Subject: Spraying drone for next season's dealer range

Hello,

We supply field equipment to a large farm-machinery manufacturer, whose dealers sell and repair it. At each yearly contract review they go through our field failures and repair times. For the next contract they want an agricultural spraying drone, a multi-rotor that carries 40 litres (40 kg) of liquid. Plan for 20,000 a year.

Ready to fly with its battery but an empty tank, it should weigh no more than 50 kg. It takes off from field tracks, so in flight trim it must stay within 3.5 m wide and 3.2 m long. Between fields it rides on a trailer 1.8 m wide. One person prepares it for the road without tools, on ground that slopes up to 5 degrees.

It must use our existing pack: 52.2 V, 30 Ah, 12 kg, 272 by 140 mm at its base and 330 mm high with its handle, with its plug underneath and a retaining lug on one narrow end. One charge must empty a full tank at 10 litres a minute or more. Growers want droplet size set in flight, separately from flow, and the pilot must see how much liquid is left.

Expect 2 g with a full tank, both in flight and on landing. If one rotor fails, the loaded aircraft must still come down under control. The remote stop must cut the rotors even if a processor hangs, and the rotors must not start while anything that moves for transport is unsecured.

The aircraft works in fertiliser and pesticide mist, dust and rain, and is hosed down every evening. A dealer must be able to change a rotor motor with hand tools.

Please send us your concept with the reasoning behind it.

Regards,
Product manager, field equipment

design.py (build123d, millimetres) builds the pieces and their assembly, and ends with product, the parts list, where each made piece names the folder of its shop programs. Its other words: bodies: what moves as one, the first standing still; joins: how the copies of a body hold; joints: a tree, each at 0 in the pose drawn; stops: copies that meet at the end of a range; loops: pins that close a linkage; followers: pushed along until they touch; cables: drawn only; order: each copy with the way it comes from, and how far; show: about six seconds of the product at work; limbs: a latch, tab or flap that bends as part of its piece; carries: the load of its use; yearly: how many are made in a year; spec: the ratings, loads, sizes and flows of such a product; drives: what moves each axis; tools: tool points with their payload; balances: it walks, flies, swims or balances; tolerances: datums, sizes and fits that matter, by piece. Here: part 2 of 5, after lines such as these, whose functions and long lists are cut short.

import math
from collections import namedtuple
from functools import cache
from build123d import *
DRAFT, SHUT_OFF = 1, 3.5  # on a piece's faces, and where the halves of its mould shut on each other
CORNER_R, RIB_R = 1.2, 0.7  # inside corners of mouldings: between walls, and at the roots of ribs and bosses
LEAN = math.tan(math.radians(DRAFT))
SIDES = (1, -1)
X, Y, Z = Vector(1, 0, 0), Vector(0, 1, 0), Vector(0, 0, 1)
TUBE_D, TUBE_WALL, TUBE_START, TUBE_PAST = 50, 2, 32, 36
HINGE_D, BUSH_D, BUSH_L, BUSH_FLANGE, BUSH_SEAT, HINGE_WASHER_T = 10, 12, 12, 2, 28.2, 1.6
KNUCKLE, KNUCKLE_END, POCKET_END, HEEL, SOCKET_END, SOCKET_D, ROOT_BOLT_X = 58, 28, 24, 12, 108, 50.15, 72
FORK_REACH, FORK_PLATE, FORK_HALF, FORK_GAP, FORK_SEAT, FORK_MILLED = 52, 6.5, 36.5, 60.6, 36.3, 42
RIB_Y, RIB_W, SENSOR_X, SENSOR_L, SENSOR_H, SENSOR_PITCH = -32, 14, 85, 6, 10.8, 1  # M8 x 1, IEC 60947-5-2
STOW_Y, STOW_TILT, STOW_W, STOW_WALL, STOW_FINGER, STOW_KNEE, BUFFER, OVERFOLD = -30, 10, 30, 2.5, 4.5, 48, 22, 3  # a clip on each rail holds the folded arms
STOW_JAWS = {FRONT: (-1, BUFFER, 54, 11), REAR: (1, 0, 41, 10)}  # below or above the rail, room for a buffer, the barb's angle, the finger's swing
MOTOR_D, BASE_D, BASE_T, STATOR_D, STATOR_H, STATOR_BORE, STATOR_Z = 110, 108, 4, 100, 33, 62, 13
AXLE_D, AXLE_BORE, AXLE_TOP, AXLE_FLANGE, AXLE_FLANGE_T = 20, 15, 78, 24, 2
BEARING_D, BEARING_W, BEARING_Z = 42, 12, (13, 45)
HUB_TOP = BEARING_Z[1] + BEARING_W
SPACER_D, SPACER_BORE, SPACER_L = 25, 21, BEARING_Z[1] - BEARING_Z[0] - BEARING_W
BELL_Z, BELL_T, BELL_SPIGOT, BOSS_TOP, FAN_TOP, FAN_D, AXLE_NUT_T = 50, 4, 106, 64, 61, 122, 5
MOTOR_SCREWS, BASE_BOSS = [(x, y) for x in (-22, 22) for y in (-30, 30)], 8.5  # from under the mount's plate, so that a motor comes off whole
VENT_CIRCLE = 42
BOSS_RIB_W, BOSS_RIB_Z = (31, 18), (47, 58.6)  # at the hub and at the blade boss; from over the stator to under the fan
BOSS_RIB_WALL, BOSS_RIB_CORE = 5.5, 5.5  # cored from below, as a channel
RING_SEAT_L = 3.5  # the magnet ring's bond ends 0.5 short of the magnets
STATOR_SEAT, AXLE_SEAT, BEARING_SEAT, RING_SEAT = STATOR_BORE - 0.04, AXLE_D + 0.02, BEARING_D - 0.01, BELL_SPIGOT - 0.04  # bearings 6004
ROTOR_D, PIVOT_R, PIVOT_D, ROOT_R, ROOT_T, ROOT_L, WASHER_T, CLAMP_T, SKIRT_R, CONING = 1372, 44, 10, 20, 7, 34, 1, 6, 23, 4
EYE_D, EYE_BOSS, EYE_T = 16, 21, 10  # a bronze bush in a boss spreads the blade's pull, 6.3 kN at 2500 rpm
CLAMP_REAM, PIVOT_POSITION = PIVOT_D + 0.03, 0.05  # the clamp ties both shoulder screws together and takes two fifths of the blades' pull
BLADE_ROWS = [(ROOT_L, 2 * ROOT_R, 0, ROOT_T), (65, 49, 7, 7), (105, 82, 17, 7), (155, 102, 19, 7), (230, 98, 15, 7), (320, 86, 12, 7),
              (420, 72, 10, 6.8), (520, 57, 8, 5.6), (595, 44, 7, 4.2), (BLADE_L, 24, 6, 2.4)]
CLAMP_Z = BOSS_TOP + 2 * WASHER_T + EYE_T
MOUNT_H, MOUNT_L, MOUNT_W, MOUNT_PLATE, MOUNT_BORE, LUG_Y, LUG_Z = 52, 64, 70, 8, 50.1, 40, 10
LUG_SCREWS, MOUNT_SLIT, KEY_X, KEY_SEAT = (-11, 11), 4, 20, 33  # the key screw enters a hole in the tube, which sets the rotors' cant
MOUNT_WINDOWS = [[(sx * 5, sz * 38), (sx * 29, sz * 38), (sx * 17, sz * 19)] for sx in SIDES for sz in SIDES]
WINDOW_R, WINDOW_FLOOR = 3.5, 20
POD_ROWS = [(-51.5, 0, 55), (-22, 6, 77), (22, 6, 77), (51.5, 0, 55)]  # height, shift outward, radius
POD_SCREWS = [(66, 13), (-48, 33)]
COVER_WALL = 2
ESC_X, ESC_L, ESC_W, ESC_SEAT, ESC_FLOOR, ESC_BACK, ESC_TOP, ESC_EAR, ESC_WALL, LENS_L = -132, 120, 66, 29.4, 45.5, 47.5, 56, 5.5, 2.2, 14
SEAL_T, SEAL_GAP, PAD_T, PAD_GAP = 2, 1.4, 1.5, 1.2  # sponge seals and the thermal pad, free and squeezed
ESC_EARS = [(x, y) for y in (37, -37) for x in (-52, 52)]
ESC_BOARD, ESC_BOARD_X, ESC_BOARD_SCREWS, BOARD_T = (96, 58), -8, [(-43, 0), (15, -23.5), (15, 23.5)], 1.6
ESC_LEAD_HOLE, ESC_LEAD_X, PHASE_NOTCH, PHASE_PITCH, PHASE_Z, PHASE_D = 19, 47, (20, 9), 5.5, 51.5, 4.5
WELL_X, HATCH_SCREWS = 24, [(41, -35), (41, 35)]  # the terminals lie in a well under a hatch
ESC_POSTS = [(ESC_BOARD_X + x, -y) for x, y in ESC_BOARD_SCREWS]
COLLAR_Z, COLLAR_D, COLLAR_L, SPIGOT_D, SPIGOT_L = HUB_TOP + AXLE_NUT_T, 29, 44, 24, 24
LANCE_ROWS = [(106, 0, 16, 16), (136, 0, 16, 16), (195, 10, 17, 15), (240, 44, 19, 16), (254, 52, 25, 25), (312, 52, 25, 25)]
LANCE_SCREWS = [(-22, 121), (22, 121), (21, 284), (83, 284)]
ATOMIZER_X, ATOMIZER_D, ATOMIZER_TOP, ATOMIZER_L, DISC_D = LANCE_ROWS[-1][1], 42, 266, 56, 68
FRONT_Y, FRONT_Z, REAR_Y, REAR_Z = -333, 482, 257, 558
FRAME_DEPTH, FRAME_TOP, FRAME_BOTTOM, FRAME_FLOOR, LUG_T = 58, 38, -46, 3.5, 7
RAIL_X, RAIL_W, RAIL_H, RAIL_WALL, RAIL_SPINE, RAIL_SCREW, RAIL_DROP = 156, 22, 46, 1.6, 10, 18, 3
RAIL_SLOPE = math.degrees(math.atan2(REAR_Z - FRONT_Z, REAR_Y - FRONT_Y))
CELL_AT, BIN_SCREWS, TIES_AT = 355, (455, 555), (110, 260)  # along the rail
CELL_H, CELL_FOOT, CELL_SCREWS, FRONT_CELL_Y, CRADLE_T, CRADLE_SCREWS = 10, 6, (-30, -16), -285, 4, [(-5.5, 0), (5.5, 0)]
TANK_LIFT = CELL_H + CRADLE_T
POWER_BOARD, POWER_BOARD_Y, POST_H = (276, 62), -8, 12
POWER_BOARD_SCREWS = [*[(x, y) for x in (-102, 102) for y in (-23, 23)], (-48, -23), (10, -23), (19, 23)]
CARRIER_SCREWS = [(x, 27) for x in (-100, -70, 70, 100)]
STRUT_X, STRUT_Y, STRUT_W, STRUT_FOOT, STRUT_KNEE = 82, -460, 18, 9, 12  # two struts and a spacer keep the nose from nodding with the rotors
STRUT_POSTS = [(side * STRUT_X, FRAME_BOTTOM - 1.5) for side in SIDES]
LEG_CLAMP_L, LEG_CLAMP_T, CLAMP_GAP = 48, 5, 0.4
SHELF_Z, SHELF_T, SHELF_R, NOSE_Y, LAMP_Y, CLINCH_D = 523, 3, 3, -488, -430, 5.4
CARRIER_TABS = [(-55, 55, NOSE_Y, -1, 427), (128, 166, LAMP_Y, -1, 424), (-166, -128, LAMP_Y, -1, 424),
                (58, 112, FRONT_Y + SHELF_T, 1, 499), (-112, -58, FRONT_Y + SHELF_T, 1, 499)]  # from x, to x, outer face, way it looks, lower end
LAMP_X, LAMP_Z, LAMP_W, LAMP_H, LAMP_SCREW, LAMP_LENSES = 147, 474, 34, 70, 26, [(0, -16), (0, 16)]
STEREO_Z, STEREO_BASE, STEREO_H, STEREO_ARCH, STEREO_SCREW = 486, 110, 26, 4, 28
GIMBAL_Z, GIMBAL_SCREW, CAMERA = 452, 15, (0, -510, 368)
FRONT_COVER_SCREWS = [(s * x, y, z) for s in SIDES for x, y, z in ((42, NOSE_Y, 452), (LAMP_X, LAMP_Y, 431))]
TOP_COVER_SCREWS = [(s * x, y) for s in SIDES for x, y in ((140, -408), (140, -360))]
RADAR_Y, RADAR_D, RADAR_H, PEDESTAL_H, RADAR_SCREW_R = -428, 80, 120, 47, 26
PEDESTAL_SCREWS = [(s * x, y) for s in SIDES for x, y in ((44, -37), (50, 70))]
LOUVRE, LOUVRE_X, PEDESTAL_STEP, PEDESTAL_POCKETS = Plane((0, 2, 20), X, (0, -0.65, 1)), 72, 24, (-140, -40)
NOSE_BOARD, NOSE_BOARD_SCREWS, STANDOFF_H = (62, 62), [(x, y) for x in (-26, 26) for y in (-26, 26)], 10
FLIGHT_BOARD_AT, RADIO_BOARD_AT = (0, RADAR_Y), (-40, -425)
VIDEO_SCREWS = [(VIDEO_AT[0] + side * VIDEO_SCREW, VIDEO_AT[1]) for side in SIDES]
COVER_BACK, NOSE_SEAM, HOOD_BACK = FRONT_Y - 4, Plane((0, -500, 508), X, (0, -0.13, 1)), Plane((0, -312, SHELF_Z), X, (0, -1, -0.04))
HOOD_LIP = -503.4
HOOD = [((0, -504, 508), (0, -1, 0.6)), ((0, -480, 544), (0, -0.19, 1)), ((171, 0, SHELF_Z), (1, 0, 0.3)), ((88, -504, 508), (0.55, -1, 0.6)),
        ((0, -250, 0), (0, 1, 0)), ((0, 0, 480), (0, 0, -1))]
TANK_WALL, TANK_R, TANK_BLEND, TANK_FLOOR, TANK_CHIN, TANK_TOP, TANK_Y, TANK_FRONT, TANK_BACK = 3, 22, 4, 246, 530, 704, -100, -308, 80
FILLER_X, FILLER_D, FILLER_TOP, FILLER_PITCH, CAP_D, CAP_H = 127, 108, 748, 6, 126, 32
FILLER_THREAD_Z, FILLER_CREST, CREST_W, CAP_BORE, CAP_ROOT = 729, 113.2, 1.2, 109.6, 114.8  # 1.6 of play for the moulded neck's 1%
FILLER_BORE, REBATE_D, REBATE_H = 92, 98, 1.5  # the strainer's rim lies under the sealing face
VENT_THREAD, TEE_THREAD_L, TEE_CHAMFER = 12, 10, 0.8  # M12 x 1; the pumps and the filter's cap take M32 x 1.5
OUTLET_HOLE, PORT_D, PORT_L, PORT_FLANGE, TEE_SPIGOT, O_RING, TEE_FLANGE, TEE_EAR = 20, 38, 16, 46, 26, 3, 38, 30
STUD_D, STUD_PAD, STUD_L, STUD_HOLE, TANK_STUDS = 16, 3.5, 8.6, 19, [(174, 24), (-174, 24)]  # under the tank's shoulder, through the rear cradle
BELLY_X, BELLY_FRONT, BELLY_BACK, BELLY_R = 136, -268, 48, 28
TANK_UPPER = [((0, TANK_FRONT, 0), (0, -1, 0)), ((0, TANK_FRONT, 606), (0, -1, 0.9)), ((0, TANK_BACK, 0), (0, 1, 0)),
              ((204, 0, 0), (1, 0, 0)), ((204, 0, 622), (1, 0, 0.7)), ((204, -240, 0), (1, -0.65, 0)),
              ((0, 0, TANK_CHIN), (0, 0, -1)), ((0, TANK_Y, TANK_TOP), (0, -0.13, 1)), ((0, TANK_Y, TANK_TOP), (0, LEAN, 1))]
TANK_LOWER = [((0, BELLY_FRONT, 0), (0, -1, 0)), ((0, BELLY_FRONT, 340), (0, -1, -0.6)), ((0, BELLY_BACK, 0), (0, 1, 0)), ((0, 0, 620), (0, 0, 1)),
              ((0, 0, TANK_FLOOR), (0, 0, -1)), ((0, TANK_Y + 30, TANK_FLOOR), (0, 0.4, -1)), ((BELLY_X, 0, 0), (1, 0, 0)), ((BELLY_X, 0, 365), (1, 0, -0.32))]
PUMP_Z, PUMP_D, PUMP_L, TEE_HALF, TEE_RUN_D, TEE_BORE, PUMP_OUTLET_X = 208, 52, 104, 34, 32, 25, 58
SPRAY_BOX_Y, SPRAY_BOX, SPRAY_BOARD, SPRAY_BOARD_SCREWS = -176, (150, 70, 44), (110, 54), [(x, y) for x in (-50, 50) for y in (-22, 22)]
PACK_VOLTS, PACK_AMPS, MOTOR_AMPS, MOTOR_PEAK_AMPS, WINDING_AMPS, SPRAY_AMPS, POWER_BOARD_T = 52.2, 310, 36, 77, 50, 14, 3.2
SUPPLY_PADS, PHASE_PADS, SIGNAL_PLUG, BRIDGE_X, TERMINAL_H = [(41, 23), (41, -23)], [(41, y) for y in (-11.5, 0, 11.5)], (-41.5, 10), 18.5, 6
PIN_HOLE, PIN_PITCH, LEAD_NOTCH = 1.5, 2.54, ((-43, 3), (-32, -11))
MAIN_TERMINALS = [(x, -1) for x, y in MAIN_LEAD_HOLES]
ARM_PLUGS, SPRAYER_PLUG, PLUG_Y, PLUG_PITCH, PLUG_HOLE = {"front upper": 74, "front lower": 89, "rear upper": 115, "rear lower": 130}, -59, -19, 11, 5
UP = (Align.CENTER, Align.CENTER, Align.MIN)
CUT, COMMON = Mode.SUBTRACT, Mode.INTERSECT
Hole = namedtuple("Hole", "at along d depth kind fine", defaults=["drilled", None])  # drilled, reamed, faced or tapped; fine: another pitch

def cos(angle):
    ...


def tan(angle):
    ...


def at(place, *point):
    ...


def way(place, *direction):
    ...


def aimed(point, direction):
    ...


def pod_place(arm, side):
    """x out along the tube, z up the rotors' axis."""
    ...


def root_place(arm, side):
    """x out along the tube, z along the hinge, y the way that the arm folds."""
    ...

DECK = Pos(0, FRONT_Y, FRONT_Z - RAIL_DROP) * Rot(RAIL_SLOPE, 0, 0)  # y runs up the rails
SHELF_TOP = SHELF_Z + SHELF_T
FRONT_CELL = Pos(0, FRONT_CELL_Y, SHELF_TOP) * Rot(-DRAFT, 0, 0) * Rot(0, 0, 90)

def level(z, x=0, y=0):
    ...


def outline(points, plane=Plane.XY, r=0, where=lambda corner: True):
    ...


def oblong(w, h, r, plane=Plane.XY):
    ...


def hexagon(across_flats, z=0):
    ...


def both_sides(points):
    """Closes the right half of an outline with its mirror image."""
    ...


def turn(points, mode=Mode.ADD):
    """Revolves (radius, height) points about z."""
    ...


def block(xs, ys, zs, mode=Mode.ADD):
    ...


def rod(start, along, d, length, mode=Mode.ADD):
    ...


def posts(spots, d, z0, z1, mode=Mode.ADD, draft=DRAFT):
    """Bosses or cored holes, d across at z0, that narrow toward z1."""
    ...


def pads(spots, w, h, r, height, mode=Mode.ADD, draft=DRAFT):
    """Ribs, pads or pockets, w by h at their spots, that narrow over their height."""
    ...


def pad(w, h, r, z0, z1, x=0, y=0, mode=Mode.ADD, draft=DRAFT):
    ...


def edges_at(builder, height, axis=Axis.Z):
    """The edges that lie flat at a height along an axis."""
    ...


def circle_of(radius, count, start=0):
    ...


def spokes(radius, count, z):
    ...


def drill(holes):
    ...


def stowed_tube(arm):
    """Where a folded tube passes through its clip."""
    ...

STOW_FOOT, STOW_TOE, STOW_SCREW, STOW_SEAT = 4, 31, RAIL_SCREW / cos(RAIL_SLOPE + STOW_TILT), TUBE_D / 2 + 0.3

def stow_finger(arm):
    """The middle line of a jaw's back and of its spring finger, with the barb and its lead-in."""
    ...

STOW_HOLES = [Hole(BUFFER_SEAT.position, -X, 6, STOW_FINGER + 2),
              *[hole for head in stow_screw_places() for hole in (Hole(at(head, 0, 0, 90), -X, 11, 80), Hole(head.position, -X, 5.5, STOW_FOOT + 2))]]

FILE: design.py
def stow_walls():
    """The foot, a truss, and for each arm a fixed jaw and a spring finger. Each is a line and a thickness."""
    middle, height, spine = STOW_FOOT / 2, RAIL_H / 2 + 4, []
    walls = [([(middle, -STOW_TOE), (middle, height)], STOW_FOOT),
             ([(middle, -height), (STOW_KNEE, -height), (STOW_KNEE, height), (middle, height)], STOW_WALL)]
    for arm, (up, buffer, _, _) in STOW_JAWS.items():
        (x, y, _), (back, floor), knee = stowed_tube(arm), stow_finger(arm)[0], (STOW_KNEE, up * height)
        spine.append((back + 28, floor))
        walls += [(stow_finger(arm), STOW_FINGER), ([(back, floor), (x + 22, floor), (x + 30, floor - up * 4)], STOW_FINGER),
                  ([(middle, up * 2), knee, (back + 21, floor)], STOW_WALL), ([knee, (back, floor)], STOW_WALL)]
        if buffer:
            walls.append(([(middle, up * STOW_TOE), (back, y + up * 12)], STOW_WALL))
    return [*walls, (spine, STOW_WALL)]


@cache
def stow_moulding():
    with BuildPart() as clip:
        with BuildSketch():
            for points, thickness in stow_walls():
                for a, b in zip(points, points[1:]):
                    run = Vector(b) - Vector(a)
                    with Locations(Plane((Vector(a) + Vector(b)) / 2, run, Z).location):
                        SlotCenterToCenter(run.length, thickness)
            for amount in (CORNER_R, -CORNER_R):  # out and back, which rounds every inside corner
                offset(amount=amount)
        extrude(amount=STOW_W / 2)
        draft(clip.faces().filter_by(Plane.XY, reverse=True), Plane.XY, 0.6)
        mirror(about=Plane.XY)
    return clip.part


def make_stow_clip():
    """It stops both folded arms of a side and holds each with about 70 N. A rubber buffer catches the front arm, which folds downhill."""
    with BuildPart() as clip:
        add(stow_moulding())
        drill(STOW_HOLES)
    return clip.part


HINGE_BOLT = namedtuple("Bolt", "shank grip thread length flats head lead_in")(HINGE_D - 0.05, 2 * FORK_SEAT, 8, 86, 16, 5, 1)


def make_hinge_bolt():
    """Its shank fills both cheeks, and the nut draws the washer against its shoulder."""
    b = HINGE_BOLT
    with BuildPart() as bolt:
        turn([(0, 0), (b.shank / 2, 0), (b.shank / 2, b.lead_in - b.grip), (b.thread / 2 + 0.5, -b.grip), (b.thread / 2, -b.grip),
              (b.thread / 2, b.lead_in - b.length), (b.thread / 2 - b.lead_in, -b.length), (0, -b.length)])
        extrude(hexagon(b.flats), b.head)
    return bolt.part


def arm_tube(arm, side):
    """Carbon tube, bought cut and drilled: for the root bolt, the key screw, the sensor's and controllers' leads and the way through the lower motor."""
    start, bolt = TUBE_START - arm.length, pod_place(arm, side).inverse() * root_place(arm, side)
    with BuildPart() as tube:
        rod(X * start, X, TUBE_D, TUBE_PAST - start)
        rod(X * start, X, TUBE_D - 2 * TUBE_WALL, TUBE_PAST - start, CUT)
        drill([Hole(at(bolt, ROOT_BOLT_X, 0, 30), way(bolt, -Z), 5.2, 60), Hole(at(bolt, SENSOR_X, -30, 0), way(bolt, Y), 9, 12),
               Hole((ESC_X + ESC_LEAD_X, 30, 0), -Y, ESC_LEAD_HOLE, 60), Hole((0, 0, -30), Z, AXLE_FLANGE, 20), Hole((KEY_X, -30, 0), Y, 5.1, 10)])
    return tube.part


# ---------------------------------------------------------------- Pod

@cache
def mount_section():
    """A ring for the tube, with a waisted pair of webs to each motor's plate."""
    with BuildSketch() as section:
        Circle(MOUNT_BORE / 2 + 3)
        with Locations((0, MOUNT_H - MOUNT_PLATE / 2), (0, MOUNT_PLATE / 2 - MOUNT_H)):
            RectangleRounded(MOUNT_W, MOUNT_PLATE, 1.5)
        for sy in SIDES:
            for sz in SIDES:
                add(outline([(sy * 24, sz * 9), (sy * 26.5, sz * 9), (sy * 23, sz * 46), (sy * 20, sz * 46)]))
        with Locations((LUG_Y - 5, 0)):
            RectangleRounded(20, 2 * LUG_Z, 1.5)
        with Locations((4 - KEY_SEAT, 0)):
            RectangleRounded(8, 12, 1.5)
        Circle(MOUNT_BORE / 2, mode=CUT)
    return section.sketch


MOUNT_HOLES = [*[Hole((0, 0, side * MOUNT_H), Z * -side, AXLE_FLANGE, depth) for side, depth in ((1, 10), (-1, 34))],
               *[Hole((x, y, side * MOUNT_H), Z * -side, 5.5, MOUNT_PLATE + 2) for side in SIDES for x, y in MOTOR_SCREWS], Hole((KEY_X, -KEY_SEAT, 0), Y, 5, 10, "tapped"),
               *[hole for x in LUG_SCREWS for hole in (Hole((x, LUG_Y, LUG_Z), -Z, 5.5, LUG_Z - 1.4), Hole((x, LUG_Y, -LUG_Z), Z, 5, LUG_Z + 0.5, "tapped"))]]


def make_motor_mount():
    with BuildPart() as mount:
        extrude(Plane.YZ * mount_section(), MOUNT_L / 2, both=True)
        block((-MOUNT_L, MOUNT_L), (0, 2 * LUG_Y), (-MOUNT_SLIT / 2, MOUNT_SLIT / 2), CUT)
        for window in MOUNT_WINDOWS:
            for side in SIDES:
                extrude(outline(window, Plane.XZ.offset(side * WINDOW_FLOOR), WINDOW_R), side * 8, mode=CUT)
        drill(MOUNT_HOLES)
    return mount.part


def pod_body(inset):
    """The faceted barrel between the motors, or the room inside it, whose shoulders are eased."""
    (z0, x0, r0), (z1, x1, r1) = POD_ROWS[:2]
    end = Vector(z0 - 3, x0 - 3 * (x1 - x0) / (z1 - z0), r0 - 3 * (r1 - r0) / (z1 - z0) - 0.25 * inset)
    shoulder = Vector(z1 + inset / 3, x1, r1)
    rows = [end, shoulder + (end - shoulder).normalized() * CORNER_R, shoulder + X * CORNER_R] if inset else [end, shoulder]
    with BuildPart() as body:
        for z, x, r in rows + [(-z, x, r) for z, x, r in rows[::-1]]:
            with BuildSketch(Plane((x, z, 0), X, Y)):
                RegularPolygon(r - inset, 16)
        loft(ruled=True)
    return body.part


POD_WELLS = [(x, side * z) for side in SIDES for x, z in POD_SCREWS]


@cache
def pod_half():
    with BuildPart() as half:
        add(pod_body(0))
        pad(200, 2 * POD_ROWS[-1][0], 0, CLAMP_GAP / 4, 90, mode=COMMON)
    return half.part


def make_pod_cover():
    """One of two equal halves; y lies along the rotors' axis."""
    with BuildPart() as cover:
        add(pod_half())
        add(pod_body(COVER_WALL), mode=CUT)
        with BuildPart():
            posts(POD_WELLS, 12, 60, CLAMP_GAP / 4)
            add(pod_body(COVER_WALL / 2), mode=COMMON)
        fillet(cover.edges(Select.NEW), RIB_R)
        posts(POD_WELLS[:2], 8.6, 70, 3, CUT)
        posts(POD_WELLS[2:], 8.6, 70, 8, CUT)
        posts(POD_WELLS[:2], 3.3, 3, 0, CUT)
        posts(POD_WELLS[2:], 2.4, 8, 0, CUT, draft=0.5)
        rod((-90, 0, 0), X, TUBE_D, 40, CUT)
        pad(50, PHASE_NOTCH[0], 0, 0, ESC_TOP, -62, 0, CUT)  # the motor's lead passes here
    return cover.part


SADDLE_TOP, LIGHT_X = ESC_SEAT - SEAL_GAP, ESC_WALL / 2 - ESC_L / 2


def make_controller_saddle():
    """Two of them clamp the tube, and each closes a controller. Its posts stand proud and set the seal's squeeze."""
    plate = SADDLE_TOP - 2.2
    with BuildPart() as saddle:
        pad(ESC_L + LENS_L + 2, ESC_W, 5, SADDLE_TOP, plate, -LENS_L / 2 - 1)
        for x, y in ESC_EARS[:2]:
            web = both_sides([(0.9, 8), (1.2, plate), (2.2, plate), (2.2, plate + 1)])
            extrude(outline(web, Plane((x, 0, 0), X, -Y), RIB_R, lambda corner: corner.Y == plate and abs(corner.X) < 2), y, both=True)
        posts(ESC_EARS, 9, SADDLE_TOP, 0.4)
        posts(ESC_EARS, 7.8, SADDLE_TOP, ESC_SEAT)
        rod((-80, 0, 0), X, TUBE_D, 160, CUT)
        posts(ESC_EARS, 5, ESC_SEAT, 0, CUT, draft=0.5)
        posts([(ESC_LEAD_X, 0)], ESC_LEAD_HOLE - 0.4, plate + 1, plate - 5)  # this collar lines the tube's hole and keys the saddle
        posts([(ESC_LEAD_X, 0)], ESC_LEAD_HOLE - 3.2, SADDLE_TOP, plate - 5, CUT)
    return saddle.part


def controller_body(inset=0):
    """The case without its fins, raised at the terminal well, or the room inside it."""
    with BuildPart() as body:
        pad(ESC_L - 2 * inset, ESC_W - 2 * inset, 5 - inset, ESC_SEAT, ESC_TOP, draft=1.5)
        pad(200, 100, 0, ESC_TOP, ESC_FLOOR if inset else ESC_BACK, WELL_X + inset - 100, 0, CUT, draft=2)
    return body.part


def controller_notches():
    """The ways out for the motor's leads and for the lamp's light."""
    wide, high = PHASE_NOTCH
    with BuildPart() as notches:
        for x, mouth, end in ((ESC_L / 2, ESC_TOP, ESC_TOP - high), (-ESC_L / 2, ESC_SEAT, ESC_SEAT + high)):
            pad(12, wide, 0, mouth, end, x, draft=3)
    return notches.part


@cache
def controller_casting():
    with BuildPart() as case:
        add(controller_body())
        posts(ESC_EARS, 10.5, ESC_SEAT, ESC_SEAT + ESC_EAR, draft=2)
        posts(HATCH_SCREWS, 7.8, ESC_SEAT, ESC_TOP)
        pads([(x, 0, ESC_BACK) for x in range(-53, WELL_X - 3, 6)], 2, ESC_W - 3, 0, ESC_TOP - ESC_BACK, draft=2)
        posts(ESC_POSTS, 6.6, ESC_BACK, ESC_BACK + 7, draft=2)
        add(controller_body(ESC_WALL), mode=CUT)
        posts(ESC_POSTS, 7, ESC_FLOOR, ESC_FLOOR - PAD_GAP, draft=5)
        add(controller_notches(), mode=CUT)
    return case.part


CONTROLLER_HOLES = [*[Hole((x, y, ESC_SEAT), Z, 4.5, ESC_EAR + 1) for x, y in ESC_EARS[:2]],
                    *[Hole((x, y, ESC_SEAT), Z, 4, ESC_EAR + 1.5, "tapped") for x, y in ESC_EARS[2:]],
                    *[Hole((x, y, ESC_FLOOR - PAD_GAP), Z, 3, 6, "tapped") for x, y in ESC_POSTS],
                    *[Hole((x, y, ESC_TOP), -Z, 3, 8, "tapped") for x, y in HATCH_SCREWS]]


def make_controller_case():
    with BuildPart() as case:
        add(controller_casting())
        drill(CONTROLLER_HOLES)
    return case.part


HATCH, HATCH_X, HATCH_T = (ESC_L / 2 - WELL_X, ESC_W - 1), (WELL_X + ESC_L / 2 - 0.5) / 2, 2.5
SEALS = {"Controller seal": (ESC_L, ESC_W, 5), "Hatch seal": (*HATCH, 4), "Spray seal": (*SPRAY_BOX[:2], 8)}  # length, width, corner
SEAL_W = 3.5


def seal(name):
    """A frame of closed-cell EPDM sponge with an adhesive back"""
    w, h, r = SEALS[name]
    with BuildPart() as frame:
        extrude(oblong(w, h, r), SEAL_T)
        extrude(oblong(w - 2 * SEAL_W, h - 2 * SEAL_W, r / 2), SEAL_T, mode=CUT)
    return frame.part


def make_controller_seal():
    return seal("Controller seal")


def make_hatch_seal():
    return seal("Hatch seal")


def make_terminal_hatch():
    """z = 0 presses the seal, and two feet stop on the case."""
    screws = [(x - HATCH_X, y) for x, y in HATCH_SCREWS]
    with BuildPart() as hatch:
        pad(*HATCH, 4, 0, HATCH_T, draft=2)
        posts(screws, 9, 0, HATCH_T, draft=10)
        pads([(x, 0, HATCH_T) for x in (-11, 0, 11)], 1.8, ESC_W - 10, 0, 1.5, draft=5)
        posts([(x, y + math.copysign(0.7, y)) for x, y in screws], 6.2, 0, -SEAL_GAP)
        posts(screws, 3.4, HATCH_T, -SEAL_GAP, CUT)
    return hatch.part


def make_controller_lens():
    with BuildPart() as lens:
        pad(LENS_L, ESC_W - 2, 4, 0, 26, draft=1.5)
        fillet(lens.edges().group_by(Axis.Z)[-1], 2.5)
        pad(LENS_L - 3.6, ESC_W - 5.6, 2.2, 0, 24.2, mode=CUT, draft=1.5)
        fillet(edges_at(lens, 24.2), CORNER_R)
    return lens.part


# ---------------------------------------------------------------- Motor and propeller

BASE_VENTS, LEAD_VENT = [spot for k, spot in enumerate(circle_of(VENT_CIRCLE, 12)) if k % 6 not in (2, 4)], (0, VENT_CIRCLE)
BASE_HOLES = [Hole((x, y, 0), Z, 5, BASE_BOSS + 2, "tapped") for x, y in MOTOR_SCREWS]


@cache
def motor_base_casting():
    r, seat = BASE_D / 2, STATOR_BORE / 2
    top = STATOR_Z + STATOR_H
    with BuildPart() as base:
        turn([(9.2, -0.5), (r, -0.5), (r - 0.3, 8), (r - 2.3, 8), (r - 2.6, BASE_T - 1), (seat + 2.6, BASE_T - 1), (seat + 2.3, STATOR_Z + 0.4), (seat + 1, STATOR_Z + 0.4),
              (seat + 0.4, top), (seat - 2.6, top), (seat - 3.6, BASE_T), (13.4, BASE_T), (13, STATOR_Z + 0.4), (9.6, STATOR_Z + 0.4)])
        posts(BASE_VENTS, 14, BASE_T, -1, CUT, draft=3)
        posts(MOTOR_SCREWS, 11, 1, BASE_BOSS, draft=3)
    return base.part


def make_motor_base():
    seat, top, bore = STATOR_SEAT / 2, STATOR_Z + STATOR_H, AXLE_SEAT / 2
    with BuildPart() as base:
        add(motor_base_casting())
        split(bisect_by=Plane.XY)
        turn([(seat, STATOR_Z), (seat + 5, STATOR_Z), (seat + 5, top), (seat - 0.6, top), (seat, top - 0.6)], CUT)
        turn([(0, 0), (bore + 0.5, 0), (bore, 0.5), (bore, STATOR_Z), (16, STATOR_Z), (16, top), (0, top)], CUT)
        drill(BASE_HOLES)
    return base.part


def make_motor_axle():
    """It stands still and is hollow. M20 x 1 from the upper bearing to its end."""
    r = AXLE_D / 2
    with BuildPart() as axle:
        turn([(AXLE_BORE / 2, -AXLE_FLANGE_T), (AXLE_FLANGE / 2 - 0.05, -AXLE_FLANGE_T), (AXLE_FLANGE / 2 - 0.05, 0), (r, 0), (r, AXLE_TOP - 0.8), (r - 0.8, AXLE_TOP), (AXLE_BORE / 2, AXLE_TOP)])
    return axle.part


def make_bearing_spacer():
    return ring(SPACER_D, SPACER_BORE, SPACER_L)


BLADE_PIVOTS = [(PIVOT_R, 0), (-PIVOT_R, 0)]
BELL_HOLES = [Hole((x, y, BOSS_TOP), -Z, 8, BOSS_TOP - BELL_Z + 3, "tapped") for x, y in BLADE_PIVOTS]


def boss_rib_plan(z, inset=0):
    wide, narrow = (w / 2 - inset for w in BOSS_RIB_W)
    return outline(both_sides([(18, -wide), (PIVOT_R, -narrow), (PIVOT_R, narrow), (18, wide)]), level(z))


def boss_ribs():
    """They tie the blade bosses to the hub, so that the flapping blades don't warp the magnet ring's bonded seat."""
    (low, high), step = BOSS_RIB_Z, HUB_TOP - 0.4
    with BuildPart() as ribs:
        extrude(boss_rib_plan(BELL_Z + BELL_T / 2), high - low, both=True, taper=3)
        turn([(24, low), (34.5, low), (36.3, BELL_Z), (48, BELL_Z), (48, high), (32, high), (29, step), (24, step)], COMMON)
    return ribs.part


def boss_rib_cores():
    low, top = BOSS_RIB_Z[0] - 1, BOSS_RIB_Z[0] + BOSS_RIB_CORE
    with BuildPart() as cores:
        extrude(boss_rib_plan(low, BOSS_RIB_WALL), top - low, taper=3)
        turn([(25.4, low), (38, low), (37.6, top), (25.8, top)], COMMON)
        fillet(cores.edges().filter_by(lambda edge: edge.center().Z > low + 1), 1.5)
    return cores.part


@cache
def bell_casting():
    low, seat, r, spigot, lip = BEARING_Z[0], BEARING_D / 2 - 0.4, MOTOR_D / 2, BELL_SPIGOT / 2, BELL_Z - RING_SEAT_L
    with BuildPart() as bell:
        turn([(seat, low), (24.3, low), (25, BELL_Z), (spigot - 2.6, BELL_Z), (spigot - 2.4, lip), (spigot + 0.3, lip), (spigot + 0.5, BELL_Z - 0.4), (r, BELL_Z - 0.4),
              (r - 0.2, BELL_Z + BELL_T), (25, BELL_Z + BELL_T), (24.8, HUB_TOP + 0.4), (seat, HUB_TOP + 0.4), (seat - 0.4, BEARING_Z[1] + 0.4), (19, BEARING_Z[1] + 0.4),
              (19.5, low + BEARING_W - 0.4), (seat - 0.4, low + BEARING_W - 0.4)])
        posts(BLADE_PIVOTS, 20, BELL_Z + 1, BOSS_TOP + 0.4, draft=2)
        add(boss_ribs())
        add(boss_rib_cores(), mode=CUT)
        posts(BLADE_PIVOTS, 6.2, BOSS_TOP + 0.4, BELL_Z, CUT, draft=2)
        posts([spot for spot in circle_of(38, 10) if abs(spot[1]) > 1], 18, BELL_Z + BELL_T, BELL_Z, CUT, draft=3)
    return bell.part


def make_motor_bell():
    low, seat, spigot = BEARING_Z[0], BEARING_SEAT / 2, RING_SEAT / 2
    with BuildPart() as bell:
        add(bell_casting())
        turn([(0, low), (seat + 0.5, low), (seat, low + 0.5), (seat, low + BEARING_W), (0, low + BEARING_W)], CUT)
        turn([(0, BEARING_Z[1]), (seat, BEARING_Z[1]), (seat, HUB_TOP - 0.5), (seat + 0.5, HUB_TOP), (28, HUB_TOP), (28, BOSS_TOP), (60, BOSS_TOP), (60, 70), (0, 70)], CUT)
        turn([(spigot, BELL_Z - 4), (60, BELL_Z - 4), (60, BELL_Z), (spigot, BELL_Z)], CUT)
        drill(BELL_HOLES)
    return bell.part


def fan_vane(height):
    """It hangs from z = 0, with its root rounded."""
    with BuildPart(mode=Mode.PRIVATE) as vane:
        Box(16, 5, 1, align=UP)
        pad(12.6, 1.4, 0, 0, -height)
        fillet(vane.faces().filter_by(Plane.XY).sort_by(Axis.Z)[1].inner_wires()[0].edges(), RIB_R)
        split(bisect_by=Plane.XY, keep=Keep.BOTTOM)
    return vane.part


def make_motor_fan():
    """Standing on its vanes and keyed by the blade bosses, it draws air through the windings and throws it outward."""
    foot, deck = BELL_Z + BELL_T, FAN_TOP - 1.8
    with BuildPart() as fan:
        posts([(0, 0)], FAN_D, FAN_TOP, deck)
        posts(BLADE_PIVOTS, 24, FAN_TOP, BOSS_TOP)
        fillet(edges_at(fan, FAN_TOP).sort_by(SortBy.LENGTH)[:-1], RIB_R)
        with Locations(*spokes(FAN_D / 2 - 7.2, 24, deck)):
            add(fan_vane(deck - foot))
        posts(BLADE_PIVOTS, 20.1, foot, BOSS_TOP, CUT, draft=2)
        posts([(0, 0)], 2 * SKIRT_R + 1, deck, FAN_TOP, CUT)
    return fan.part


CLAMP_HOLES = [Hole((x, y, CLAMP_Z + CLAMP_T), -Z, CLAMP_REAM, CLAMP_T + 2, "reamed") for x, y in BLADE_PIVOTS]


@cache
def blade_clamp_casting():
    tip = PIVOT_R + 15
    with BuildPart() as clamp:
        extrude(outline([(tip, -13), (tip, 13), (0, 26), (-tip, 13), (-tip, -13), (0, -26)], level(CLAMP_Z), 12), CLAMP_T, taper=5)
        turn([(0, HUB_TOP + 1), (SKIRT_R - 0.3, HUB_TOP + 1), (SKIRT_R, CLAMP_Z), (0, CLAMP_Z)])  # the skirt shields the bearing and stops the blades
        turn([(0, HUB_TOP), (20, HUB_TOP), (19.4, CLAMP_Z), (15.5, CLAMP_Z), (15.8, CLAMP_Z + CLAMP_T), (0, CLAMP_Z + CLAMP_T)], CUT)
    return clamp.part


def make_blade_clamp():
    with BuildPart() as clamp:
        add(blade_clamp_casting())
        drill(CLAMP_HOLES)
    return clamp.part


CHORD_STEPS = (0, 0.04, 0.12, 0.3, 0.5, 0.75, 1)
FOIL = (0.22, 0.58, 0.87, 1, 0.9, 0.45, 0.1)  # share of the thickness at each step


def blade_point(row, along, skin=0):
    """A point of a section, from the leading edge (0) to the trailing edge (1), so many half thicknesses above the camber line."""
    x, chord, pitch, thickness = row
    flat = x == ROOT_L
    y = (ROOT_R if flat else 7 + 0.3 * chord) - along * chord
    camber = 0 if flat else 0.14 * chord * along * (1 - along)
    return Vector(x, y, (x - ROOT_L) * tan(CONING) + y * tan(pitch) + camber + skin * thickness / 2)


def blade_section(row):
    shares = [1 if row[0] == ROOT_L else max(share, 0.9 / row[3]) for share in FOIL]
    with BuildLine() as section:
        back, face = (Spline(*[blade_point(row, along, side * share) for along, share in zip(CHORD_STEPS, shares)]) for side in SIDES)
        Line(back @ 0, face @ 0)
        Line(back @ 1, face @ 1)
    return Face(section.wire())


@cache
def make_blade_ccw():
    with BuildPart() as blade:
        loft([blade_section(row) for row in BLADE_ROWS])
        Cylinder(ROOT_R, ROOT_T)
        block((0, ROOT_L), (-ROOT_R, ROOT_R), (-ROOT_T / 2, ROOT_T / 2))
        Cylinder(EYE_BOSS / 2, EYE_T)
        Cylinder(EYE_D / 2 - 0.04, EYE_T, mode=CUT)
    return blade.part


def make_blade_cw():
    with BuildPart() as blade:
        add(make_blade_ccw())
        mirror(about=Plane.XZ, mode=Mode.REPLACE)
    return blade.part


# ---------------------------------------------------------------- Lance

GROOVE_AT, GROOVE_W, GROOVE_D, COLLAR_THREAD, COLLAR_BORE = COLLAR_L + 9, 4, 21, 18, 16


def make_lance_collar():
    """Screws on the axle (M20 x 1) against its nut; the lance clamps its grooved spigot."""
    r, s, minor, end = COLLAR_D / 2, SPIGOT_D / 2, AXLE_D / 2 - 0.5, COLLAR_L + SPIGOT_L
    with BuildPart() as collar:
        turn([(AXLE_D / 2, 0), (r - 0.5, 0), (r, 0.5), (r, COLLAR_L), (s, COLLAR_L), (s, GROOVE_AT), (GROOVE_D / 2, GROOVE_AT), (GROOVE_D / 2, GROOVE_AT + GROOVE_W), (s, GROOVE_AT + GROOVE_W),
              (s, end - 0.5), (s - 0.5, end), (COLLAR_BORE / 2, end), (COLLAR_BORE / 2, COLLAR_THREAD + 2), (minor, COLLAR_THREAD + 2), (minor, COLLAR_THREAD), (AXLE_D / 2, COLLAR_THREAD)])
    return collar.part


@cache
def lance_body(inset, overrun=1):
    """x inward, y down the rotors' axis. With an inset it is the room inside, which runs past both ends."""
    with BuildPart() as body:
        for k, (y, x, long, wide) in enumerate(LANCE_ROWS):
            past = bool(inset) * overrun * ((k == len(LANCE_ROWS) - 1) - (k == 0))
            with BuildSketch(Plane((x, y + past, 0), -Z, Y)):
                RectangleRounded(2 * (wide - inset), 2 * (long - 1.15 * inset), wide - inset - 1.5)
        loft(ruled=True)
    return body.part


@cache
def lance_fittings():
    """Ribs that grip the collar's spigot and the atomizer."""
    groove = COLLAR_Z + GROOVE_AT + GROOVE_W / 2
    seats = [(0, groove - 8, SPIGOT_D), (0, groove, GROOVE_D), (0, groove + 9, SPIGOT_D), (ATOMIZER_X, ATOMIZER_TOP + 10, ATOMIZER_D - 3), (ATOMIZER_X, ATOMIZER_TOP + 40, ATOMIZER_D)]
    with BuildPart() as ribs:
        for x, y, d in seats:
            pad(56, 2.6, 0, 26, CLAMP_GAP / 2, x, y)
            rod((x, y - 2, 0), Y, d, 4, CUT)
        add(lance_body(1), mode=COMMON)
    return ribs.part


def lance_half(boss, hole):
    with BuildPart() as half:
        add(lance_body(0))
        for x, y in LANCE_SCREWS:
            middle = 0 if y < 200 else ATOMIZER_X
            pad(15, 10, 4.5, 0, 3, x - math.copysign(2.5, x - middle), y)
        posts(LANCE_SCREWS, 7, 1, boss)
        add(lance_body(2.2), mode=CUT)
        split(bisect_by=level(CLAMP_GAP / 2))
        add(lance_fittings())
        posts(LANCE_SCREWS, hole, 0, boss, CUT, draft=0.5)
    return half.part


def make_lance_shell():
    return lance_half(10, 2.4)


def make_lance_lid():
    with BuildPart() as lid:
        add(lance_half(4, 3.3))
        mirror(about=Plane.XY, mode=Mode.REPLACE)
    return lid.part


def make_atomizer_disc():
    """Liquid lands by the hub, runs out between the ribs and is split by the rim's teeth."""
    with BuildPart() as disc:
        posts([(0, 0)], DISC_D, 0, 2)
        pads(spokes(21.5, 24, 2), 15, 1.3, 0, 2.5)
        posts(circle_of(DISC_D / 2 - 2, 24, 7.5), 1.8, 2, 4.8)
        posts([(0, 0)], 10, 2, 8)
        with BuildSketch():
            Circle(2.55)
            with Locations((3.05, 0)):
                Rectangle(2, 6, mode=CUT)
        extrude(amount=8, mode=CUT)
    return disc.part


def make_disc_cover():
    return ring(58, 28, 1.5)


# ---------------------------------------------------------------- Nose

def shelf_outline():
    """The carrier's flat top, up to where the bends begin, with a relief beside each rear tab."""
    set_back = SHELF_T + SHELF_R
    front, lamp, rear = NOSE_Y + set_back, LAMP_Y + set_back, FRONT_Y - SHELF_R
    return both_sides([(55, front), (55, front + 4), (70, front + 4), (120, -457), (120, lamp + 4), (128, lamp + 4), (128, lamp), (166, lamp), (166, rear - 10), (160, rear - 4),
                       (112, rear - 4), (112, rear), (58, rear), (58, rear - 4)])


STANDOFFS = [(cx + x, cy + y) for cx, cy in (FLIGHT_BOARD_AT, RADIO_BOARD_AT) for x, y in NOSE_BOARD_SCREWS]
SHELF_WINDOW = (8, -467)


def clinch_places():
    """The nuts sit under the shelf and behind the front tabs."""
    under = TOP_COVER_SCREWS + [(x, RADAR_Y + y) for x, y in PEDESTAL_SCREWS]
    behind = FRONT_COVER_SCREWS + [(side * x, NOSE_Y, z) for side in SIDES for x, z in ((STEREO_SCREW, STEREO_Z), (GIMBAL_SCREW, GIMBAL_Z))]
    return [aimed((x, y, SHELF_Z), -Z) for x, y in under] + [aimed((x, y + SHELF_T, z), Y) for x, y, z in behind]

def carrier_holes():
    top = [(x, y, 4.2) for x, y in STANDOFFS] + [(*SHELF_WINDOW, 14)] + [(side * STRUT_X, STRUT_Y, 4.5) for side in SIDES] + [(x, y, 3.4) for x, y in VIDEO_SCREWS]
    front = [(0, NOSE_Y, z, d) for z, d in ((STEREO_Z, 10), (GIMBAL_Z, 10), (STRUT_Z, 4.5))] + [(x, FRONT_Y, FRONT_Z + z, 4.5) for x, z in CARRIER_SCREWS]
    front += [(side * LAMP_X, LAMP_Y, LAMP_Z + z, d) for side in SIDES for z, d in ((-LAMP_SCREW, 3.4), (0, 10), (LAMP_SCREW, 3.4))]
    return [*[Hole((x, y, SHELF_Z), Z, d, SHELF_T) for x, y, d in top], *[Hole((x, y, z), Y, d, SHELF_T) for x, y, z, d in front],
            *[Hole(nut.position, way(nut, -Z), CLINCH_D, SHELF_T) for nut in clinch_places()]]


def make_nose_carrier():
    with BuildPart() as carrier:
        extrude(outline(shelf_outline(), level(SHELF_Z)), SHELF_T)
        for x0, x1, face, looks, end in CARRIER_TABS:
            y, z = face - looks * (SHELF_T + SHELF_R), SHELF_Z - SHELF_R
            revolve(outline([(x0, SHELF_Z), (x1, SHELF_Z), (x1, SHELF_TOP), (x0, SHELF_TOP)], Plane.XZ.offset(-y)), Axis((0, y, z), X * -looks), 90)
            block((x0, x1), (face, face - looks * SHELF_T), (end, z))
        drill(carrier_holes())
    return carrier.part


STRUT_Z, STRUT_BACK = FRONT_Z + STRUT_POSTS[0][1], FRONT_Y - FRAME_DEPTH
STRUT_LINE = [*[(STRUT_Y + y, SHELF_Z - SHELF_T / 2) for y in (-STRUT_FOOT, STRUT_KNEE)], *[(STRUT_BACK - SHELF_T / 2, STRUT_Z + z) for z in (STRUT_KNEE, -STRUT_FOOT)]]
STRUT_HOLES = [Hole((0, STRUT_Y, SHELF_Z), -Z, CLINCH_D, SHELF_T), Hole((0, STRUT_BACK, STRUT_Z), -Y, 4.8, SHELF_T)]


def make_nose_strut():
    with BuildPart() as strut:
        with BuildLine(Plane.YZ) as middle:
            FilletPolyline(*STRUT_LINE, radius=SHELF_R + SHELF_T / 2)
        sweep(oblong(STRUT_W, SHELF_T, 0, Plane((0, *STRUT_LINE[0]), X, Y)), middle.line)
        drill(STRUT_HOLES)
    return strut.part


@cache
def nose_body(inset):
    """Cheeks for the lamps and a tapered snout. Rows: y, half width, half width of the chin, height of the chin, where the side turns in."""
    cheek, tip = LAMP_Y - COVER_WALL + inset, NOSE_Y - COVER_WALL + inset
    with BuildPart() as body:
        for rows, slant in (([(FRONT_Y, 172, 138, 385, 420), (cheek, 170, 136, 388, 422)], 1), ([(cheek, 123, 96, 392, 420), (tip, 78, 60, 424, 442)], 1.2)):
            wall = inset * slant - (slant - 1) * 3.5 * inset
            loft([outline(both_sides([(chin - wall / 2, low + wall), (half - wall, knee + wall / 2), (half - wall, SHELF_Z + 20)]), Plane.XZ.offset(-y), 12 - inset)
                  for y, half, chin, low, knee in rows], ruled=True)
    return body.part


def front_cover_reliefs():
    """Where the cover gives way to the cross frame."""
    rim = FRONT_Y - FRAME_DEPTH - 0.5
    with BuildPart() as reliefs:
        extrude(outline([(131, 366), (190, 366), (190, 544), (131, 544)], Plane.XZ.offset(-COVER_BACK)), COVER_BACK - rim, taper=SHUT_OFF)
        mirror(about=Plane.YZ)
    return reliefs.part


def stereo_outline(grow=0, plane=Plane.XY):
    """A bar with round ends and an arched back."""
    x, y = STEREO_BASE / 2, STEREO_H / 2 + grow
    with BuildSketch(plane) as bar:
        SlotCenterToCenter(STEREO_BASE, 2 * y)
        Polygon(*both_sides([(x, 0), (x, y), (STEREO_SCREW + 6, y + STEREO_ARCH)]), align=None)
    return bar.sketch


def make_front_cover():
    with BuildPart() as cover:
        add(nose_body(0))
        add(nose_body(COVER_WALL), mode=CUT)
        split(bisect_by=NOSE_SEAM.offset(-0.4), keep=Keep.BOTTOM)
        for y, which in ((NOSE_Y, 0), (LAMP_Y, -1), (LAMP_Y - COVER_WALL, 0)):  # inside the tip, inside the cheeks, and round the snout's root
            runs = Wire.combine(edges_at(cover, y, Axis.Y).filter_by_position(Axis.Z, 0, NOSE_SEAM.origin.Z))
            fillet(runs.sort_by(SortBy.LENGTH)[which].edges(), CORNER_R)
        split(bisect_by=Plane.XZ.offset(-COVER_BACK))
        add(front_cover_reliefs(), mode=CUT)
        windows = [oblong(LAMP_W + 1, LAMP_H + 1, 9.5, Plane((side * LAMP_X, LAMP_Y, LAMP_Z), X, -Y)) for side in SIDES]
        windows += [stereo_outline(0.5, Plane((0, NOSE_Y, STEREO_Z), X, -Y)), oblong(45, 21, 4, Plane((0, NOSE_Y, GIMBAL_Z), X, -Y))]
        extrude([window.face() for window in windows], COVER_WALL, mode=CUT)
        drill([Hole(spot, -Y, 4.5, COVER_WALL) for spot in FRONT_COVER_SCREWS] + [Hole((0, NOSE_Y, STRUT_Z), -Y, 9, COVER_WALL)])
    return cover.part


def faceted(facets, inset, radius):
    """A block trimmed by each facet and its mirror image, with all edges rounded."""
    with BuildPart() as body:
        block((-400, 400), (-700, 400), (100, 900))
        for (x, y, z), (u, v, w) in facets:
            for side in SIDES if u else SIDES[:1]:
                split(bisect_by=Plane((side * x, y, z), z_dir=(side * u, v, w)).offset(-inset), keep=Keep.BOTTOM)
        fillet(body.edges(), radius - inset)
    return body.part


@cache
def hood_body(inset):
    return faceted(HOOD, inset, 9)


@cache
def pedestal_plan(grow):
    """What the pedestal takes out of the hood: its cone, the duct behind it and both louvres."""
    with BuildSketch() as plan:
        Circle(50 + grow)
        with Locations((0, 40)):
            RectangleRounded(84 + 2 * grow, 80 + 2 * grow, 5 + grow)
        with Locations((0, 30)):
            RectangleRounded(180 + 2 * grow, 56 + 2 * grow, 5 + grow)
    return plan.sketch


def make_top_cover():
    with BuildPart() as cover:
        add(hood_body(0))
        add(hood_body(COVER_WALL), mode=CUT)
        with BuildPart():
            posts(TOP_COVER_SCREWS, 17, 580, SHELF_TOP, draft=2)
            add(hood_body(COVER_WALL / 2), mode=COMMON)
        fillet(cover.edges(Select.NEW), CORNER_R)
        split(bisect_by=NOSE_SEAM)
        split(bisect_by=HOOD_BACK)
        split(bisect_by=Plane((0, HOOD_LIP, 0), z_dir=Y))
        posts(TOP_COVER_SCREWS, 13, 580, SHELF_TOP + COVER_WALL, CUT, draft=2)
        fillet(edges_at(cover, SHELF_TOP + COVER_WALL), CORNER_R)
        posts(TOP_COVER_SCREWS, 4.6, SHELF_TOP + COVER_WALL, SHELF_TOP, CUT)
        extrude(level(SHELF_Z + 8, 0, RADAR_Y) * pedestal_plan(0.8), 60, mode=CUT)
    return cover.part


@cache
def pedestal_body(inset):
    """The radar's cone, the duct behind it, and a sloping louvre on each side."""
    top = PEDESTAL_H - 1.5 * inset
    with BuildPart() as body:
        pad(180 - 2 * inset, 56 - 2 * inset, 5 - inset / 2, 0, 51 - inset, 0, 30, draft=2)
        split(bisect_by=LOUVRE.offset(-inset), keep=Keep.BOTTOM)
        pad(112 + 2 * inset, 90, 0, 62, 16 - inset, 0, 30, CUT, draft=2)
        pad(84 - 2 * inset, 80 - 2 * inset, 5 - inset / 2, 0, 40 - inset, 0, 40, draft=2)
        turn([(0, 0), (50 - inset, 0), (49.3 - inset, 20), (RADAR_D / 2 + 1 - inset, top), (0, top)])
    return body.part


def louvre_rim():
    """It stands straight up from the slope, round the slats."""
    with BuildPart() as rim:
        for w, h, lean, mode in ((30.5, 54, -0.8, Mode.ADD), (26, 49, 0.8, CUT)):
            loft([Pos(0, 0, z) * oblong(w + more, h + more, 3, LOUVRE) for z, more in ((-0.5, 0), (2, lean))], ruled=True, mode=mode)
    return rim.part


def make_radar_pedestal():
    step = PEDESTAL_STEP
    with BuildPart() as pedestal:
        add(pedestal_body(0))
        turn([(0, 0), (50.2, 0), (49.4, step), (0, step)])
        for angle in PEDESTAL_POCKETS:  # they run out upward, for the die
            revolve(Rot(0, 0, angle - 7) * outline([(46.3, step + 3), (49, step + 3), (49, step + 20), (41.9, step + 20)], Plane.XZ), Axis.Z, 14, mode=CUT)
        pads([LOUVRE.from_local_coords((side * LOUVRE_X, y)) - Z * 1.5 for side in SIDES for y in range(7, 50, 6)], 24, 2, 0, 6, draft=3)
        with Locations(*[X * side * LOUVRE_X + LOUVRE.y_dir * 28.5 for side in SIDES]):
            add(louvre_rim())
        pads([(x - math.copysign(4, x), y + 1.5 * (y < 0), 0) for x, y in PEDESTAL_SCREWS], 20, 13, 5, 3)
        add(pedestal_body(2.2), mode=CUT)
        posts(PEDESTAL_SCREWS, 4.7, 3, 0, CUT)
        posts(circle_of(RADAR_SCREW_R, 3, 90), 4.7, PEDESTAL_H, PEDESTAL_H - 5, CUT)
        posts([(0, 0)], 24, PEDESTAL_H, PEDESTAL_H - 5, CUT)
    return pedestal.part


def pin_field(count):
    """The press-fit pins of a screw terminal, so many each way."""
    return [(PIN_PITCH * (i - (count - 1) / 2), PIN_PITCH * (j - (count - 1) / 2)) for i in range(count) for j in range(count)]


def board(size, screws, thickness=BOARD_T, terminals=(), pins=0):
    with BuildPart() as laminate:
        extrude(oblong(*size, 0), thickness)
        drill([Hole((x, y, 0), Z, 3.2, thickness) for x, y in screws] + [Hole((x + u, y + v, 0), Z, PIN_HOLE, thickness) for x, y in terminals for u, v in pin_field(pins)])
    return laminate.part


def make_power_board():
    plugs = [SPRAYER_PLUG, *[side * x for x in ARM_PLUGS.values() for side in SIDES]]
    with BuildPart() as laminate:
        add(board(POWER_BOARD, POWER_BOARD_SCREWS, POWER_BOARD_T, MAIN_TERMINALS, 6))
        block(*LEAD_NOTCH, (0, POWER_BOARD_T), CUT)
        drill([Hole((x, PLUG_Y + pin * PLUG_PITCH / 2, 0), Z, PLUG_HOLE, POWER_BOARD_T) for x in plugs for pin in SIDES])
    return laminate.part


def make_flight_board():
    return board(NOSE_BOARD, NOSE_BOARD_SCREWS)


def make_radio_board():
    return board(NOSE_BOARD, NOSE_BOARD_SCREWS)


def make_spray_board():
    return board(SPRAY_BOARD, SPRAY_BOARD_SCREWS)


def make_controller_board():
    return board(ESC_BOARD, ESC_BOARD_SCREWS, BOARD_T, SUPPLY_PADS + PHASE_PADS, 4)


# ---------------------------------------------------------------- Tank and pumps

def thread_turn(crest, z, turns=1):
    """A turn of the filler's trapezoidal thread, from a height upward."""
    r, depth = crest / 2, 3.2
    section = [(r - h, z + side * (CREST_W / 2 + h * tan(30))) for h, side in ((depth, -1), (0, -1), (0, 1), (depth, 1))]
    with BuildLine() as path:
        Helix(FILLER_PITCH, turns * FILLER_PITCH, r, (0, 0, z))
    return Solid.sweep(outline(section, Plane.XZ).face(), path.wire(), is_frenet=True)


@cache
def tank_body(inset):
    """A wide head that lies on the cradles, and a belly that hangs between the rails."""
    shoulder = (at(DECK, 0, 0, RAIL_H / 2 + TANK_LIFT), way(DECK, -Z))
    neck, blend = FILLER_D / 2 - inset, TANK_BLEND + inset
    with BuildPart() as filler:
        turn([(0, 600), (neck + 16, 600), (neck + 7, 713 - inset / 2), (neck, 719 - inset / 2), (neck, FILLER_TOP - inset - 1),
              (neck - 1, FILLER_TOP - inset), (0, FILLER_TOP - inset)])
        if not inset:
            add(thread_turn(FILLER_CREST, FILLER_THREAD_Z, 1.5))
    with BuildPart() as body:
        add(faceted([*TANK_UPPER, shoulder], inset, TANK_R))
        recess = both_sides([(55 + inset / 3, TANK_LIFT + inset), (100 + inset / 3, inset - TANK_LIFT)])  # its ceiling lies on the front cradle
        extrude(outline(recess, Plane(FRONT_CELL * Plane.YZ.location), 20 + inset, lambda corner: abs(corner.X) < 60), 35, both=True, mode=CUT)
        add(faceted(TANK_LOWER, inset, BELLY_R))
        fillet(body.edges(Select.NEW), blend)
        add(Pos(FILLER_X, TANK_Y) * filler.part)
        fillet(body.edges(Select.NEW), 1.5 + inset)
    return body.part


OUTLET_HOLES = [Hole((0, TANK_Y, TANK_FLOOR), Z, OUTLET_HOLE, 2 * TANK_WALL)]


def make_tank():
    with BuildPart() as tank:
        add(tank_body(0))
        add(tank_body(TANK_WALL), mode=CUT)
        for d, depth in ((REBATE_D, REBATE_H), (FILLER_BORE, 2 * TANK_WALL)):
            rod((FILLER_X, TANK_Y, FILLER_TOP), -Z, d, depth, CUT)
        drill(OUTLET_HOLES)
    return tank.part


# Two plates on the load cells spread the tank's weight along its belly, and locate it by the belly's blend. Corners: x, y, radius
CRADLE_GAP = TANK_BLEND + 1
FRONT_CRADLE_EDGE, REAR_CRADLE_X = BELLY_FRONT - CRADLE_GAP - FRONT_CELL_Y, BELLY_X + CRADLE_GAP
REAR_CRADLE_EDGE = round((BELLY_BACK + CRADLE_GAP - at(DECK, 0, CELL_AT, RAIL_H / 2 + TANK_LIFT).Y) / cos(RAIL_SLOPE))
FRONT_CRADLE = [(-13, -42, 5), (FRONT_CRADLE_EDGE, -42, 5), (FRONT_CRADLE_EDGE, 42, 5), (-13, 42, 5)]
CRADLE_END = TANK_STUDS[0][0] + STUD_HOLE / 2 + 2 * CRADLE_T
CRADLE_HORN = [(REAR_CRADLE_X, REAR_CRADLE_EDGE, BELLY_R + CRADLE_GAP), (REAR_CRADLE_X, -40, 6), (RAIL_X + 10, -40, 6), (CRADLE_END, 10, 20), (CRADLE_END, REAR_CRADLE_EDGE + 10, 22)]
REAR_CRADLE = [*CRADLE_HORN, *[(-x, y, r) for x, y, r in reversed(CRADLE_HORN)]]
REAR_CRADLE_SCREWS = [(side * RAIL_X + x, y) for side in SIDES for x, y in CRADLE_SCREWS]
CRADLE_HOLE, CRADLE_SINK = 4.5, 9.4


def cradle(corners, screws, studs=()):
    with BuildPart() as plate:
        with BuildSketch() as plan:
            Polygon(*[(x, y) for x, y, r in corners], align=None)
            for x, y, r in corners:
                fillet(plan.vertices().sort_by_distance((x, y, 0))[0], r)
        extrude(amount=CRADLE_T)
        with Locations(*[(x, y, CRADLE_T) for x, y in screws]):
            CounterSinkHole(CRADLE_HOLE / 2, CRADLE_SINK / 2, counter_sink_angle=90)
        for x, y in studs:
            rod((x, y, 0), Z, STUD_HOLE, CRADLE_T, CUT)
    return plate.part


def make_front_cradle():
    return cradle(FRONT_CRADLE, CRADLE_SCREWS)


def make_rear_cradle():
    return cradle(REAR_CRADLE, REAR_CRADLE_SCREWS, TANK_STUDS)


GASKET_T, GASKET_GAP, GASKET_D, GASKET_BORE, STRAINER_RIM = 4, 2.8, CAP_BORE + 0.12, FILLER_D - 14, 0.8  # closed-cell sponge, which 150 N squeeze so far
UNION_GASKET_T, SQUEEZED = 3, 2.4
CAP_Z = FILLER_TOP + GASKET_GAP
CAP_THREAD_END = FILLER_THREAD_Z + 2 * FILLER_PITCH - CAP_Z
VENT_HOLES = [Hole((0, 0, 6), -Z, VENT_THREAD, 8, "tapped")]


@cache
def cap_moulding():
    """z = 0 is the face that presses the gasket."""
    r, skirt, lead_in = CAP_BORE / 2, 4 - CAP_H, 2.6  # the thread runs out in the lead-in
    with BuildPart() as cap:
        turn([(0, 3), (r + 2.6, 3), (r + 4.1, 1.5), (r + 4.6, skirt + 3), (CAP_D / 2, skirt + 3), (CAP_D / 2, skirt),
              (r + 0.25 + lead_in, skirt), (r + 0.25, skirt + lead_in), (r, 0), (0, 0)])
        pads(spokes(CAP_D / 2 - 2.9, 18, skirt + 3), 5.4, 3.4, 0, -skirt - 2)
        pads(spokes(34, 6, 3), 38, 2.4, 0, 5, draft=3)
        posts([(0, 0)], 19, 3, 6)
        posts([(0, 0)], VENT_THREAD - 1.6, 6, 0, CUT)
    return cap.part


def make_tank_cap():
    with BuildPart() as cap:
        add(cap_moulding())
        for k in range(1, 5):
            add(thread_turn(CAP_ROOT, CAP_THREAD_END - k * FILLER_PITCH), mode=CUT)
        drill(VENT_HOLES)
    return cap.part


def make_cap_gasket():
    return ring(GASKET_D, GASKET_BORE, GASKET_T)


TEE_SEAT, FILTER_D, TEE_EAR_T, TEE_HOLE = TANK_FLOOR - PORT_L - 0.3 - PUMP_Z, 19.5, 3.5, 4
TEE_TOP, TEE_SCREWS = TEE_SEAT + 12, [(0, side * TEE_EAR) for side in SIDES]


def make_tee():
    """It plugs into the tank's port and is screwed to the tray. A pump's collar screws on each end, and the filter's cap below."""
    r, mouth, run, lead_in = TEE_SPIGOT / 2, TEE_BORE / 2 + TEE_HALF * LEAN, TEE_RUN_D / 2, TEE_CHAMFER
    with BuildPart() as tee:
        revolve(outline(both_sides([(TEE_HALF, 0), (TEE_HALF, run - lead_in), (TEE_HALF - lead_in, run)])), Axis.X)
        turn([(0, -TEE_HALF), (run - lead_in, -TEE_HALF), (run, lead_in - TEE_HALF), (run, -20), (r + 1, -18), (r + 1, TEE_SEAT),
              (r, TEE_SEAT), (r - 0.1, TEE_TOP - 2), (r - 0.9, TEE_TOP), (0, TEE_TOP)])
        with BuildPart():  # two ears
            rows = ((0, TEE_FLANGE), (8, TEE_FLANGE - 1), (TEE_EAR + 6, 8))
            loft([outline(both_sides([(w / 2, TEE_SEAT - TEE_EAR_T + (y - TEE_EAR) * tan(0.6)), (w / 2, TEE_SEAT)]), Plane.XZ.offset(y)) for y, w in rows], ruled=True)
            mirror(about=Plane.XZ)
        posts(TEE_SCREWS, TEE_HOLE, TEE_SEAT, TEE_SEAT - TEE_EAR_T - 1, CUT)
        posts([(0, 0)], FILTER_D + 0.6, TEE_TOP, 0, CUT)
        posts([(0, 0)], TEE_BORE - 2, -TEE_HALF, 0, CUT)
        revolve(outline([(-TEE_HALF, 0), (-TEE_HALF, mouth), (0, TEE_BORE / 2), (TEE_HALF, mouth), (TEE_HALF, 0)]), Axis.X, mode=CUT)
    return tee.part


SPRAY_NOTCHES = [Rot(0, 0, angle) * Pos(reach / 2 - 1.5, 0) for angle, reach in ((0, SPRAY_BOX[0]), (180, SPRAY_BOX[0]), (270, SPRAY_BOX[1]))]
